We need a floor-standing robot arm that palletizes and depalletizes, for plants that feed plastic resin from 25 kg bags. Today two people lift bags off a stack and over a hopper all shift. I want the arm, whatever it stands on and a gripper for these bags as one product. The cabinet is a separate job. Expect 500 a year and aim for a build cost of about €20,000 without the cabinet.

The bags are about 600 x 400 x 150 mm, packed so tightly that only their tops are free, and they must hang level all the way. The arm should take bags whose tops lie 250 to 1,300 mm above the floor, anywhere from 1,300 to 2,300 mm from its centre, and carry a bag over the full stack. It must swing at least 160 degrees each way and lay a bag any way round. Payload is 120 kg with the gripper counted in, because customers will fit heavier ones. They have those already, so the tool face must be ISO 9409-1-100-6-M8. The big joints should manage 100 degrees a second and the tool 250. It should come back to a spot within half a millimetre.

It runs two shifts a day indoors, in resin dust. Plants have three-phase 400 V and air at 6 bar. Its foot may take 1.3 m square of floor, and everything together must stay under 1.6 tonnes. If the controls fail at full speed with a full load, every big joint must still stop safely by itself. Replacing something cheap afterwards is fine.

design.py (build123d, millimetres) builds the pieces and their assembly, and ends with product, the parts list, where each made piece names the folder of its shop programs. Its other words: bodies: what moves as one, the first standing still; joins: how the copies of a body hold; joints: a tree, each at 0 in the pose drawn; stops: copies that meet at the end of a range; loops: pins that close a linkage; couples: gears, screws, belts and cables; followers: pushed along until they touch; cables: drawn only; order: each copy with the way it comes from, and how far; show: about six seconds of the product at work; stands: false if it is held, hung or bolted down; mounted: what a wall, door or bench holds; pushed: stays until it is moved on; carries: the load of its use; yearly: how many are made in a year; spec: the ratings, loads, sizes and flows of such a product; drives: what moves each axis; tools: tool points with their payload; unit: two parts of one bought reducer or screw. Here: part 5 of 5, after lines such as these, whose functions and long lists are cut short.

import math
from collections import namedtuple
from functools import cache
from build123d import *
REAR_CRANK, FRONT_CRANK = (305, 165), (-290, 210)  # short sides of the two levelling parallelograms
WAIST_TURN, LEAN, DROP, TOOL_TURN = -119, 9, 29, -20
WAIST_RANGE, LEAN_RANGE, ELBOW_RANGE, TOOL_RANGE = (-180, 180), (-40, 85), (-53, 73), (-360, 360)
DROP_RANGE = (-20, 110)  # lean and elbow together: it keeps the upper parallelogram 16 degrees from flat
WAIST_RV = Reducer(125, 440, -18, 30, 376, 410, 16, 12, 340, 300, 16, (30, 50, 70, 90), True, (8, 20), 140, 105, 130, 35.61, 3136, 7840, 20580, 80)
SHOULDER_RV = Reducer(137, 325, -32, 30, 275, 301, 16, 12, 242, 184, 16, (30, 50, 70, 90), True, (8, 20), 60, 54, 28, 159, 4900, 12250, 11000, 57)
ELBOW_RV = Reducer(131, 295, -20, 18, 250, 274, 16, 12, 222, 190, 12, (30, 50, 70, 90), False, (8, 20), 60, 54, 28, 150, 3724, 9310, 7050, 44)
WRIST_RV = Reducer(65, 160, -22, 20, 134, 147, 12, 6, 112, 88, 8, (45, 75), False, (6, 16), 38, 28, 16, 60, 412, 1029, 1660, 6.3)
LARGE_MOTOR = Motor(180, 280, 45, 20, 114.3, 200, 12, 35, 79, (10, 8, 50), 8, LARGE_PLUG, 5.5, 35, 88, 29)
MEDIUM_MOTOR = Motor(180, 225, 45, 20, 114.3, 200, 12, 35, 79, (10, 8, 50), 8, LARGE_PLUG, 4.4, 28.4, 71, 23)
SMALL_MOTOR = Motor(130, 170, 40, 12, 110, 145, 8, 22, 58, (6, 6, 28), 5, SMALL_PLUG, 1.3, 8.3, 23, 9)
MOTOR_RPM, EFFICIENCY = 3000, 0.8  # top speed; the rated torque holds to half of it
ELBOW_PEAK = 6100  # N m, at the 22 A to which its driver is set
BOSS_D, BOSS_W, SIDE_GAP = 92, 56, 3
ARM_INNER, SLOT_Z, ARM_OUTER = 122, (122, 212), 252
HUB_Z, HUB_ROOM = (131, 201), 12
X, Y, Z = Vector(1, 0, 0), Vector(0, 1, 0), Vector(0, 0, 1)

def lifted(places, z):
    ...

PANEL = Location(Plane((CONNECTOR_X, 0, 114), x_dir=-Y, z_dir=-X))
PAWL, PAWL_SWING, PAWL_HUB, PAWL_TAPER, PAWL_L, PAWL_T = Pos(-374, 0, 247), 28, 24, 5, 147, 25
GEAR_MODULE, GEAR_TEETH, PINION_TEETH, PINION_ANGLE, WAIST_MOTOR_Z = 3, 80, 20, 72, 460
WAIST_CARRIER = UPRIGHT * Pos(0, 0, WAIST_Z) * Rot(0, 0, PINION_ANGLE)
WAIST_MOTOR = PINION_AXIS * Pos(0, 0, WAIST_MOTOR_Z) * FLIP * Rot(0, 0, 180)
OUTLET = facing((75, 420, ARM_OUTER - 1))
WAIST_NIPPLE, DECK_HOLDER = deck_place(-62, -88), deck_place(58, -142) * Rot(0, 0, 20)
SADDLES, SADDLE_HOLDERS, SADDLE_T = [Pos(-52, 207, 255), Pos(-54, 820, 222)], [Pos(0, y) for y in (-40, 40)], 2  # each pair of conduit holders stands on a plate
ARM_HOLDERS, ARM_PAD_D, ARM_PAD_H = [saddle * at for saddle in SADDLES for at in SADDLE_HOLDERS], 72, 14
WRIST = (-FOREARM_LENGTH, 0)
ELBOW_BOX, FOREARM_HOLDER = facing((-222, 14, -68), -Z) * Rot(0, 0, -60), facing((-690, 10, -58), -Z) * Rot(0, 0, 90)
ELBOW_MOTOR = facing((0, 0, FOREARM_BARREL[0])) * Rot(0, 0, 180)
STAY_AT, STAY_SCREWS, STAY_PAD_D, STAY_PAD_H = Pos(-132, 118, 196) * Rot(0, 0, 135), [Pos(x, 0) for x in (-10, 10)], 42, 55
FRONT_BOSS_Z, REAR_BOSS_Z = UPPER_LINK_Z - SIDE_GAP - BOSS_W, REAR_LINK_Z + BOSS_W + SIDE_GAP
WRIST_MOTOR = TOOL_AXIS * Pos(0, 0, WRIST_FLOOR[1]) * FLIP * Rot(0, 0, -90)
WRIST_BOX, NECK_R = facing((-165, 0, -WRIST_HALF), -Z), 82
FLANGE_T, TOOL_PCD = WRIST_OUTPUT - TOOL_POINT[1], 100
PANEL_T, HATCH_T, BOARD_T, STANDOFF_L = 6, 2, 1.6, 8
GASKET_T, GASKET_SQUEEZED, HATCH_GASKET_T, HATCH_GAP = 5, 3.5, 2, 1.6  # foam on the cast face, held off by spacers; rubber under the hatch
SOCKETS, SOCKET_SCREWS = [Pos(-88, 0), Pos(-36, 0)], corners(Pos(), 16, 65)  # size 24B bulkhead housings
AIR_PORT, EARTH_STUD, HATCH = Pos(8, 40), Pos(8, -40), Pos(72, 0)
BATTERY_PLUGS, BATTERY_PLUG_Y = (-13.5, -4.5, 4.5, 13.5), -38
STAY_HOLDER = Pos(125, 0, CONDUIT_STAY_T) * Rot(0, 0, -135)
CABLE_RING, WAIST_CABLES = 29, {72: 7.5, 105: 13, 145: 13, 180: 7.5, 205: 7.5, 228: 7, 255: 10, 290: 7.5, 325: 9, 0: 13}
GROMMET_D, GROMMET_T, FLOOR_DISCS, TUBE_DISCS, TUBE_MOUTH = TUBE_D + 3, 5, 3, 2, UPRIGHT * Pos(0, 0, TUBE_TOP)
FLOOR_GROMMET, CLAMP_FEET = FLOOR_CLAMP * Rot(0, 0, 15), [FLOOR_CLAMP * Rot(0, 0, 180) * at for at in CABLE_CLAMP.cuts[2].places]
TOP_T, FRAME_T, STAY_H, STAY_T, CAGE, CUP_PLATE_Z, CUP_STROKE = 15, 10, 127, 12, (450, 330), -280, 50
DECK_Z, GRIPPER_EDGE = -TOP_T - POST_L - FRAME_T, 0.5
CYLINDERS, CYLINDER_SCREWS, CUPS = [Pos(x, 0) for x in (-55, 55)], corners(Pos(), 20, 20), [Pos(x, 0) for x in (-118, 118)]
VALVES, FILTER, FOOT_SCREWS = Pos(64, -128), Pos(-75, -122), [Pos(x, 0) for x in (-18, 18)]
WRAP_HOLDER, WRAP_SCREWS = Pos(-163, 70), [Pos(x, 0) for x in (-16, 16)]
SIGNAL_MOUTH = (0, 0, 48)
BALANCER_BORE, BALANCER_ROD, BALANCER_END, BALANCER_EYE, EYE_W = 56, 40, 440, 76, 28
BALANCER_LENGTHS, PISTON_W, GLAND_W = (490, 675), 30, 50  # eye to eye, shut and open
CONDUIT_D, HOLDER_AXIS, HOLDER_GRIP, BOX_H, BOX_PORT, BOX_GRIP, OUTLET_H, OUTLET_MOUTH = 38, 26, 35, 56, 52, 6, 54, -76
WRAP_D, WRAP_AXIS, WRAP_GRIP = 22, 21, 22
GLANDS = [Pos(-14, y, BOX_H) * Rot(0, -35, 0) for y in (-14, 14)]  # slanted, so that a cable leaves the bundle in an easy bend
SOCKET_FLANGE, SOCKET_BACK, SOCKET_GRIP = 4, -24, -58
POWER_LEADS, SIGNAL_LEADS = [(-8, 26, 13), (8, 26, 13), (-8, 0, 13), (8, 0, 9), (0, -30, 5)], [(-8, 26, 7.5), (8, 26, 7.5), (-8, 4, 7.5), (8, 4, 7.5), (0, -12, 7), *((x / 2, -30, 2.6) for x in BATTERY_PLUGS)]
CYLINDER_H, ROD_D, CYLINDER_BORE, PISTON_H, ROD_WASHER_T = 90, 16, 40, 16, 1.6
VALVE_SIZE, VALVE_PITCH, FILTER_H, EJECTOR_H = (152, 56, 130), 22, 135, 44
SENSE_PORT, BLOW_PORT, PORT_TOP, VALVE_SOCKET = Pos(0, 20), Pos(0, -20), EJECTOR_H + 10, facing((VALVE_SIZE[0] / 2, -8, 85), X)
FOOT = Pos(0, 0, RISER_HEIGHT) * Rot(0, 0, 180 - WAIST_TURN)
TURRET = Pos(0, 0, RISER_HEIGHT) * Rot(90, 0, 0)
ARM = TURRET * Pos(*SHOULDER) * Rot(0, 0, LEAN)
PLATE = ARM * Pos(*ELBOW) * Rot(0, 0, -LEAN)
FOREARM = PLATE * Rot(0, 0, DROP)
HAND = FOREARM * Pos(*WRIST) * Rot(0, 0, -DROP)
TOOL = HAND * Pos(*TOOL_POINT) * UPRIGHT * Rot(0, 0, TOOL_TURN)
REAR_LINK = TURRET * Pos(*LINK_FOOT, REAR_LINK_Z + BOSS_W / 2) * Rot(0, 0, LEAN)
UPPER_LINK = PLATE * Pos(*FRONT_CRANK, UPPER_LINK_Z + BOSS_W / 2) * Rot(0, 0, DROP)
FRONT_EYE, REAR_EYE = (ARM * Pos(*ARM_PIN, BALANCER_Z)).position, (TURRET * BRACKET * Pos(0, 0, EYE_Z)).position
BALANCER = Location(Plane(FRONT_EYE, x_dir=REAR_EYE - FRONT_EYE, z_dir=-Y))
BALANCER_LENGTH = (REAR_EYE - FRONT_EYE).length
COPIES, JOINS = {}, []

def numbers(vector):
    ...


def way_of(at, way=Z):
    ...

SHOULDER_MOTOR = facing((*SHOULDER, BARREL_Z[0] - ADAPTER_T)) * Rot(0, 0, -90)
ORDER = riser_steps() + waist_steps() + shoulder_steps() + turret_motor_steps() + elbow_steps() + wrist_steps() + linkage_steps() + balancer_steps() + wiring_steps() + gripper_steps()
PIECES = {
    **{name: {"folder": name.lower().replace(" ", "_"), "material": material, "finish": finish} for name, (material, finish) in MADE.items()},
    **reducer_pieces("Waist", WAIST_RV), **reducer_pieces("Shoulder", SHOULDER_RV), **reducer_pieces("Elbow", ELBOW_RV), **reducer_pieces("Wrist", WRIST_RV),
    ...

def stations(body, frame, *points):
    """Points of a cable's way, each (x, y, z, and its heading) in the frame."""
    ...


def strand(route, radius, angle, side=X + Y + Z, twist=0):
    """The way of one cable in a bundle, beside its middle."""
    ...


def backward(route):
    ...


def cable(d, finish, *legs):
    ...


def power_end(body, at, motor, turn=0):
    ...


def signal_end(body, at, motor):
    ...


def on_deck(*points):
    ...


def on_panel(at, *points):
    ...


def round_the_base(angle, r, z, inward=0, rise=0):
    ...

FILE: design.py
WAIST_LOOP = [*round_the_base(80, 142, 46, -0.2, -0.2), *(point for angle in (35, -10, -55, -95) for point in round_the_base(angle, 154, 38)),
              *round_the_base(-135, 152, 40, 0.25, 0.05), *round_the_base(-185, 72, 68, 3, 2), *stations("base", FOOT, (0, 0, 160, 0, 0, 1), (0, 0, 250, 0, 0, 1))]


def through_grommets(body, first, count, angle):
    return stations(body, first * Rot(0, 0, angle), *((CABLE_RING, 0, z, 0, 0, 1) for z in (-2, count * GROMMET_T + 2)))


def up_the_waist(start, angle):
    """From the panel through the clamp on the base's floor, round the floor, and up the cable tube to the clamp on its mouth."""
    loop = backward(strand(backward(WAIST_LOOP), 21, -angle, X, WAIST_TURN))
    return start + through_grommets("base", FOOT * FLOOR_GROMMET, FLOOR_DISCS, angle) + loop + through_grommets("turret", TURRET * TUBE_MOUTH, TUBE_DISCS, angle)


def into_the_arm(start, angle):
    """Up the waist, and over to the conduit on the deck."""
    x, y = (CABLE_RING * f(math.radians(angle)) for f in (math.cos, math.sin))
    return up_the_waist(start, angle) + on_deck((0.75 * x + 21, 0.5 * y - 64, 430 + y / 10, 0.3, -1, -0.65))


def contact(socket, lead):
    x, y, _ = (POWER_LEADS, SIGNAL_LEADS)[socket][lead]
    return on_panel(SOCKETS[socket], *((x, y, z, 0, 0, -1) for z in (SOCKET_BACK, SOCKET_GRIP)))


def in_box(body, box, x):
    return stations(body, box, (x, 0, BOX_H / 2, -1, 0, 0))


def from_gland(body, box, gland):
    return stations(body, box * GLANDS[gland], (0, 0, -6, 0, 0, 1), (0, 0, 16, 0, 0, 1))


def on_tool(*points):
    return stations("flange", TOOL * Pos(0, 0, DECK_Z + FRAME_T), *points)


def ejector_port(at):
    return stations("cups", TOOL * at * Pos(0, 0, CUP_PLATE_Z + FRAME_T), (0, 54, EJECTOR_H / 2, 0, -1, 0))


def top_port(at):
    return stations("cups", TOOL * at * Pos(0, 0, CUP_PLATE_Z + FRAME_T), *((0, 0, PORT_TOP + z, 0, 0, 1) for z in (0, 50)))


POWER, SIGNAL, AIR = "black rubber", "#303438 rubber", "#2f6fd0 plastic"
J1, J2, J3, J4 = ("turret", TURRET * WAIST_MOTOR, LARGE_MOTOR), ("turret", TURRET * SHOULDER_MOTOR, LARGE_MOTOR), ("forearm", FOREARM * ELBOW_MOTOR, MEDIUM_MOTOR), ("wrist", HAND * WRIST_MOTOR, SMALL_MOTOR)
UPPER_BOX, LOWER_BOX = ("forearm", FOREARM * ELBOW_BOX), ("wrist", HAND * WRIST_BOX)
# From the arm's top holder to the stay the conduit stands out in a bow 620 long; leaning right forward takes 590 of it
ARM_CONDUIT = [
    *stations("turret", TURRET * OUTLET, (OUTLET_MOUTH + 22, 0, OUTLET_H / 2, -1, 0, 0), (OUTLET_MOUTH, 0, OUTLET_H / 2, -1, 0, 0)), *stations("turret", TURRET, (-121, 406, 288, -1, 0.05, 0.1)),
    *stations("lower arm", ARM, (-75, -41, 297, 0.05, 1, 0)), *(point for at in lifted(ARM_HOLDERS, SADDLE_T) for point in stations("lower arm", ARM * at, (0, 0, HOLDER_AXIS, 0, 1, 0))),
    *stations("lower arm", ARM, (-79, 1000, 350, -0.5, 1, 1.3)), *stations("elbow plate", PLATE, (-187, 34, 356, -0.65, 1, -0.75)),
    *stations("elbow plate", PLATE * STAY_AT * STAY_HOLDER, *((0, y, HOLDER_AXIS, 0, 1, 0) for y in (-6, 6))),
    *stations("elbow plate", PLATE, (-155, 306, 115, 0.6, 0.1, -1), (21, 262, -137, -0.25, -0.25, -1)),
    *stations("forearm", PLATE, (-115, 175, -225, -1, -0.6, 0.3)), *in_box(*UPPER_BOX, BOX_PORT), *in_box(*UPPER_BOX, BOX_PORT - 12)]
FOREARM_CONDUIT = [
    *in_box(*UPPER_BOX, 12 - BOX_PORT), *in_box(*UPPER_BOX, -BOX_PORT), *stations("forearm", FOREARM, (-365, -82, -98, -1, 0.05, 0)),
    *stations("forearm", FOREARM * FOREARM_HOLDER, (0, 0, HOLDER_AXIS, 0, 1, 0)), *stations("forearm", FOREARM, (-1010, -100, -205, -1, 0, -0.2)),
    *stations("wrist", HAND, (25, -8, -183, -1, 0.1, 0.6)),
    *in_box(*LOWER_BOX, BOX_PORT), *in_box(*LOWER_BOX, BOX_PORT - 12)]
# From the branch to the clamp on the gripper's top the wrap hangs in a free loop 860 long; at its slackest it ends 60 above the frame's underside, clear of bags and hopper.
# That is enough for half a turn each way round the cage, which lays a bag any way round: while this gripper is on, the controller keeps the flange between -240 and 120 degrees
TOOL_WRAP = [
    *in_box(*LOWER_BOX, 12 - BOX_PORT), *in_box(*LOWER_BOX, -BOX_PORT),
    *stations("wrist", HAND, (-323, -106, -170, -0.5, -1, -0.45), (-377, -329, -250, 0.3, -1, -0.3), (-273, -375, -260, 1, 0.5, 0.15), (-246, -235, -222, -0.4, 1, 0.3)),
    *stations("flange", TOOL * WRAP_HOLDER, *((0, y, WRAP_AXIS, 0, -1, 0) for y in (12, -12))),
    *on_tool((-212, -40, 190, -0.7, -1, -0.65), (-240, -140, 105, 0.3, -1, -0.45), (-165, -211, 85, 1, -0.5, -0.05), (-20, -235, 85, 1, 0, 0), (120, -215, 85, 1, 0.4, 0))]
DECK_CONDUIT = [*stations("turret", TURRET * DECK_HOLDER, *((0, y, HOLDER_AXIS, 0, -1, 0) for y in (14, -12))), *on_deck((75, 20 - ARM_OUTER, 416, -0.05, -1, 0.25))]
TO_ELBOW = [*DECK_CONDUIT, *ARM_CONDUIT[:-1]]  # under the balancer it lies on the deck, 10 below the lowest swing
TO_WRIST = [*TO_ELBOW, *FOREARM_CONDUIT[1:-1]]
TO_TOOL = [*TO_WRIST, *TOOL_WRAP[1:]]
IN_WRAP = len(TO_WRIST)
CABLES = [
    *(cable(CONDUIT_D, "white plastic", way) for way in (DECK_CONDUIT, ARM_CONDUIT, FOREARM_CONDUIT)), cable(WRAP_D, "black plastic", TOOL_WRAP),
    # waist and shoulder
    cable(13, POWER, up_the_waist(contact(0, 0), 105), on_deck((-45, 57, 447, -1, 0.85, 0.3), (-81, 141, 498, -0.15, 0.3, 1)), power_end(*J1)),
    cable(7.5, SIGNAL, up_the_waist(contact(1, 0), 72), on_deck((-12, 67, 429, -0.6, 1, -0.15), (-96, 180, 480, 0, 0.1, 1), (-104, 184, 660, 0.1, -0.25, 1), (-88, 158, 742, 0.5, -0.45, 1)), signal_end(*J1)),
    cable(13, POWER, up_the_waist(contact(0, 1), 145), on_deck((-49, 58, 447, -0.6, 1, 0.1), (-130, 170, 442, -0.9, 1, 0.45)), power_end(*J2)),
    cable(7.5, SIGNAL, up_the_waist(contact(1, 1), 180), on_deck((-48, 48, 428, -0.15, 1, -0.15), (-150, 204, 420, -0.7, 1, 0.2), (-220, 358, 460, 0, 1, 0)), signal_end(*J2)),
    # elbow and flange
    cable(13, POWER, into_the_arm(contact(0, 2), 0), strand(TO_ELBOW, 10, 300), from_gland(*UPPER_BOX, 1), stations("forearm", FOREARM, (-292, 70, -256, 0.05, 1, -0.45), (-215, 160, -277, 1, 0, 0)), power_end(*J3, 90)),
    cable(7.5, SIGNAL, into_the_arm(contact(1, 2), 290), strand(TO_ELBOW, 10, 175), from_gland(*UPPER_BOX, 0), stations("forearm", FOREARM, (-215, 20, -275, 0.5, -0.3, -1)), signal_end(*J3)),
    cable(9, POWER, into_the_arm(contact(0, 3), 325), strand(TO_WRIST, 10, 230), from_gland(*LOWER_BOX, 0),
          stations("wrist", HAND, (-175, 35, -237, 1, 0.8, -0.5), (-84, 82, -165, 0.1, 0.1, 1)), power_end(*J4, -90)),
    cable(7.5, SIGNAL, into_the_arm(contact(1, 3), 205), strand(TO_WRIST, 10, 125), from_gland(*LOWER_BOX, 1),
          stations("wrist", HAND, (-222, 40, -215, 0, 1, 0), (-205, 110, -180, 0.1, 1, 0.6)), signal_end(*J4)),
    # the gripper: signals to the valves, air through the filter to the valves and on to cylinders, ejectors and blow-off ports, vacuum back to the switches
    cable(7, SIGNAL, into_the_arm(contact(1, 4), 228), strand(TO_WRIST, 10, 75), strand(TO_TOOL, 5.5, 75)[IN_WRAP:], on_tool((223, -176, 85, 0.15, 1, 0)),
          stations("flange", TOOL * Pos(0, 0, DECK_Z + FRAME_T) * VALVES * VALVE_SOCKET, (*SIGNAL_MOUTH, 0, 0, -1))),
    cable(10, AIR, into_the_arm(on_panel(AIR_PORT, (0, 0, -22, 0, 0, -1)), 255), strand(TO_WRIST, 10, 15), strand(TO_TOOL, 4, 255)[IN_WRAP:-3], on_tool((-166, -157, 49, 1, 0.25, -0.65), (-101, -122, 26, 1, 0, 0))),
    cable(6, AIR, top_port(CUPS[1] * SENSE_PORT), on_tool((122, -30, 82, 0, -1, 0.1), (125, -100, 70, 0, -1, 0))),
    cable(6, AIR, top_port(CUPS[0] * SENSE_PORT), on_tool((-100, 8, 100, 0.6, -0.3, 1), (20, -25, 128, 1, -0.3, 0), (98, -100, 112, 0, -1, 0))),
    cable(6, AIR, top_port(CUPS[1] * BLOW_PORT), on_tool((100, -52, 86, -0.7, -1, 0), (72, -100, 40, 0, -1, -0.3))),
    cable(6, AIR, top_port(CUPS[0] * BLOW_PORT), on_tool((-92, -42, 84, 1, -0.7, 0.6), (10, -56, 104, 1, -0.1, -0.3), (62, -100, 40, 0, -1, -0.5))),
    cable(10, AIR, on_tool((-49, -122, 26, 1, 0, 0), (-12, -122, 26, 1, 0, 0))),
    *(cable(8, AIR, on_tool((45, y, z, 0, 1, 0), (55, -38, z, 0, 1, 0))) for y, z in ((-100, 14), (-104, CYLINDER_H - 10))),

    *(cable(8, AIR, on_tool((23, y, z, -0.6, 1, 0), (-16, -71, z, -1, 0.35, 0), (-55, -38, z, -0.6, 1, 0))) for y, z in ((-100, 14), (-104, CYLINDER_H - 10))),
    cable(8, AIR, on_tool((105, -100, 30, 0, 1, 0), (102, 65, 30, 0, 1, 0), (105, 112, -16, 0.1, 0, -1)), ejector_port(CUPS[1])),
    cable(8, AIR, on_tool((16, -100, 36, 0, 1, 0), (0, 30, 36, -0.2, 1, 0), (-85, 110, -8, -0.7, 0, -1)), ejector_port(CUPS[0])),
    # behind the panel: earth, and a lead from the battery board for each encoder
    cable(5, "#7fb020 rubber", contact(0, 4), on_panel(EARTH_STUD, (-58, -12, -90, 1, -0.3, 0), (-9, 0, -PANEL_T - 1, 0.3, 0, 1))),
    *(cable(2.6, "red rubber", on_panel(HATCH, (x, -BATTERY_PLUG_Y, HATCH_GAP + HATCH_T - STANDOFF_L - BOARD_T, 0, 0, -1), (x - 50, 5, -95, -1, -0.5, 0)),
            backward(contact(1, 5 + k))) for k, x in enumerate(BATTERY_PLUGS)),
]


# ---------------------------------------------------------------- the product
def hinge(name, on, moves, at, span=None, now=0, way=Z, **more):
    return {"name": name, "type": "hinge", "on": on, "moves": moves, "at": numbers(at.position), "axis": numbers(way_of(at, way)), **({"range": [end - now for end in span]} if span else {}), **more}


def drive(joint, size, number, motor, rv, ratio, limit=math.inf):
    """What the motor gives through its gearing, or what the reducer bears or the driver's current limit allows if that is less."""
    return {"joint": joint, "by": [f"{size} motor stator-{number}", f"{size} motor rotor-{number}"], "brake": True, "speed": round(6 * MOTOR_RPM / ratio),
            "rated": min(round(motor.rated * ratio * EFFICIENCY), rv.rated), "peak": min(round(motor.peak * ratio * EFFICIENCY), rv.peak, limit)}


BODIES = {"base": []}
for piece, booked in COPIES.items():
    for k, (body, _) in enumerate(booked):
        BODIES.setdefault(body, []).append(f"{piece}-{k + 1}")

product = {
    "name": "Four-axis palletizing robot, 120 kg, with riser and bag gripper",
    "yearly": 500,
    "pieces": PIECES,
    "bodies": BODIES,
    "joins": JOINS,
    "joints": [
        hinge("waist", "base", "turret", FOOT, WAIST_RANGE, WAIST_TURN),
        hinge("waist stop", "base", "pawl", FOOT * PAWL, (-PAWL_SWING, PAWL_SWING)),
        hinge("shoulder", "turret", "lower arm", ARM, LEAN_RANGE, LEAN),
        # The controller also keeps the forearm within DROP_RANGE and the tool off riser and floor. In this stance the elbow's whole range is free
        hinge("elbow", "lower arm", "forearm", FOREARM, ELBOW_RANGE, DROP - LEAN, after={"waist": -90 - WAIST_TURN, "flange": -90 - TOOL_TURN, "shoulder": DROP_RANGE[0] - ELBOW_RANGE[0] - LEAN}),
        hinge("wrist pivot", "forearm", "wrist", HAND),
        hinge("flange", "wrist", "flange", TOOL, TOOL_RANGE, TOOL_TURN),
        hinge("plate pivot", "lower arm", "elbow plate", PLATE * Pos(0, 0, sum(HUB_Z) / 2)),
        hinge("rear link foot", "turret", "rear link", REAR_LINK),
        hinge("upper link root", "elbow plate", "upper link", UPPER_LINK),
        hinge("balancer eye", "lower arm", "balancer", BALANCER),  # both eyes are spherical, and the gas pushes them apart
        {"name": "balancer stroke", "type": "slide", "on": "balancer", "moves": "balancer rod", "at": numbers((BALANCER * Pos(BALANCER_END, 0)).position),
         "axis": numbers(way_of(BALANCER, X)), "range": [length - BALANCER_LENGTH for length in BALANCER_LENGTHS]},
        hinge("centre gear", "turret", "centre gear", TURRET * WAIST_CARRIER),
        hinge("waist rotor", "turret", "waist rotor", TURRET * WAIST_MOTOR, way=-Z),
        hinge("shoulder rotor", "turret", "shoulder rotor", TURRET * SHOULDER_MOTOR),
        hinge("elbow rotor", "forearm", "elbow rotor", FOREARM * ELBOW_MOTOR),
        hinge("wrist rotor", "wrist", "wrist rotor", HAND * WRIST_MOTOR, way=-Z),
        {"name": "cups", "type": "slide", "on": "flange", "moves": "cups", "at": numbers((TOOL * CYLINDERS[0] * Pos(0, 0, DECK_Z)).position), "axis": [0, 0, -1], "range": [0, CUP_STROKE]},
    ],
    "loops": [{"between": [a, b], "at": numbers(at), "axis": [0, -1, 0]} for a, b, at in (
        ("rear link", "elbow plate", (PLATE * Pos(*REAR_CRANK, REAR_BOSS_Z + BOSS_W / 2)).position), ("upper link", "wrist", (UPPER_LINK * Pos(*WRIST)).position), ("balancer rod", "turret", REAR_EYE))],
    "couples": [
        {"follows": "centre gear", "drive": "waist", "ratio": WAIST_RV.ratio - 1, "between": ["Waist input sleeve-1", "Waist crankshaft-1"], "unit": True},
        {"follows": "waist rotor", "drive": "centre gear", "ratio": -GEAR_TEETH / PINION_TEETH, "between": ["Waist pinion-1", "Centre gear-1"]},
        *({"follows": f"{name.lower()} rotor", "drive": joint, "ratio": way * rv.ratio, "between": [f"{name} input gear-1", f"{name} crankshaft-1"], "unit": True}
          for name, joint, rv, way in (("Shoulder", "shoulder", SHOULDER_RV, 1), ("Elbow", "elbow", ELBOW_RV, -1), ("Wrist", "flange", WRIST_RV, 1))),
    ],
    "stops": [{"joint": "cups", "at": at, "between": ["Piston rod-1", "Air cylinder-1"]} for at in (0, CUP_STROKE)]
    + [{"joint": "waist stop", "at": way * PAWL_SWING, "between": ["Stop pawl-1", f"Waist crush tube-{k + 1}"]} for k, way in enumerate((-1, 1))],
    "followers": [{"joint": "waist stop", "between": ["Stop pawl-1", "Turret-1"], "pushed": True}],
    # With 120 kg the shoulder bears up to 6700 N m; the balancer takes up to 3400, which leaves the drive 3400 at most, loaded or empty. The elbow bears up to 2450 of its 3400.
    # The waist's peak torque tilts the elbow reducer's bearings by 6100 N m at most, of their 7050; in work the controller ramps the waist in 0.4 s or more, which asks 3600.
    # The shoulder reducer's bearings take 25 kN of their 40, and a tilt of 3800 N m from the balancer and 6900 from the waist's peak torque, of their 11000.
    "drives": [
        drive("waist", "Large", 1, LARGE_MOTOR, WAIST_RV, (WAIST_RV.ratio - 1) * GEAR_TEETH / PINION_TEETH),
        drive("shoulder", "Large", 2, LARGE_MOTOR, SHOULDER_RV, SHOULDER_RV.ratio),
        drive("elbow", "Medium", 1, MEDIUM_MOTOR, ELBOW_RV, ELBOW_RV.ratio, ELBOW_PEAK),
        drive("flange", "Small", 1, SMALL_MOTOR, WRIST_RV, WRIST_RV.ratio),
        {"joint": "cups", "by": ["Air cylinder-1", "Piston rod-1"], "rated": 1260, "peak": 1500, "speed": 300},  # two cylinders at 6 bar
    ],
    "tools": [{"on": "Tool flange-1", "at": numbers(TOOL.position), "payload_kg": 120}],  # the gripper counts toward it; its two cups hold 1250 N at 0.35 bar of vacuum, for bags of 25 kg
    "carries": [{"on": ["Tool flange-1"], "newtons": 1180}],
    "cables": CABLES,
    "order": ORDER,
    "show": [
        {"move": {"waist": 100, "shoulder": 3, "elbow": -14, "flange": -80}, "seconds": 1.4},
        {"move": {"shoulder": 24, "elbow": -14, "cups": CUP_STROKE}, "seconds": 0.9},
        {"move": {"shoulder": 3, "elbow": -20, "cups": 0}, "seconds": 0.8},
        {"move": {"waist": 0, "shoulder": 10, "elbow": -19, "flange": 0}, "seconds": 1.4},
        {"move": {"shoulder": 14, "elbow": -6}, "seconds": 0.7},
        {"move": {"shoulder": 0, "elbow": 0}, "seconds": 0.8},
    ],
    "stands": False,
    "mounted": ["Riser foot-1"],
    "spec": {"grams": 1400000,  # the arm's 1000 kg with its cables and grease, and an estimate of 400 kg for riser and gripper
             "mates": [["Tool flange-1", f"PCD {TOOL_PCD}"]], "volts": 400,
             "flows": [{"of": "air", "bar": 6, "bore": 8, **{mouth: numbers((FOOT * PANEL * AIR_PORT * Pos(0, 0, z)).position) for mouth, z in (("in", 12), ("out", -15))}}]},
}
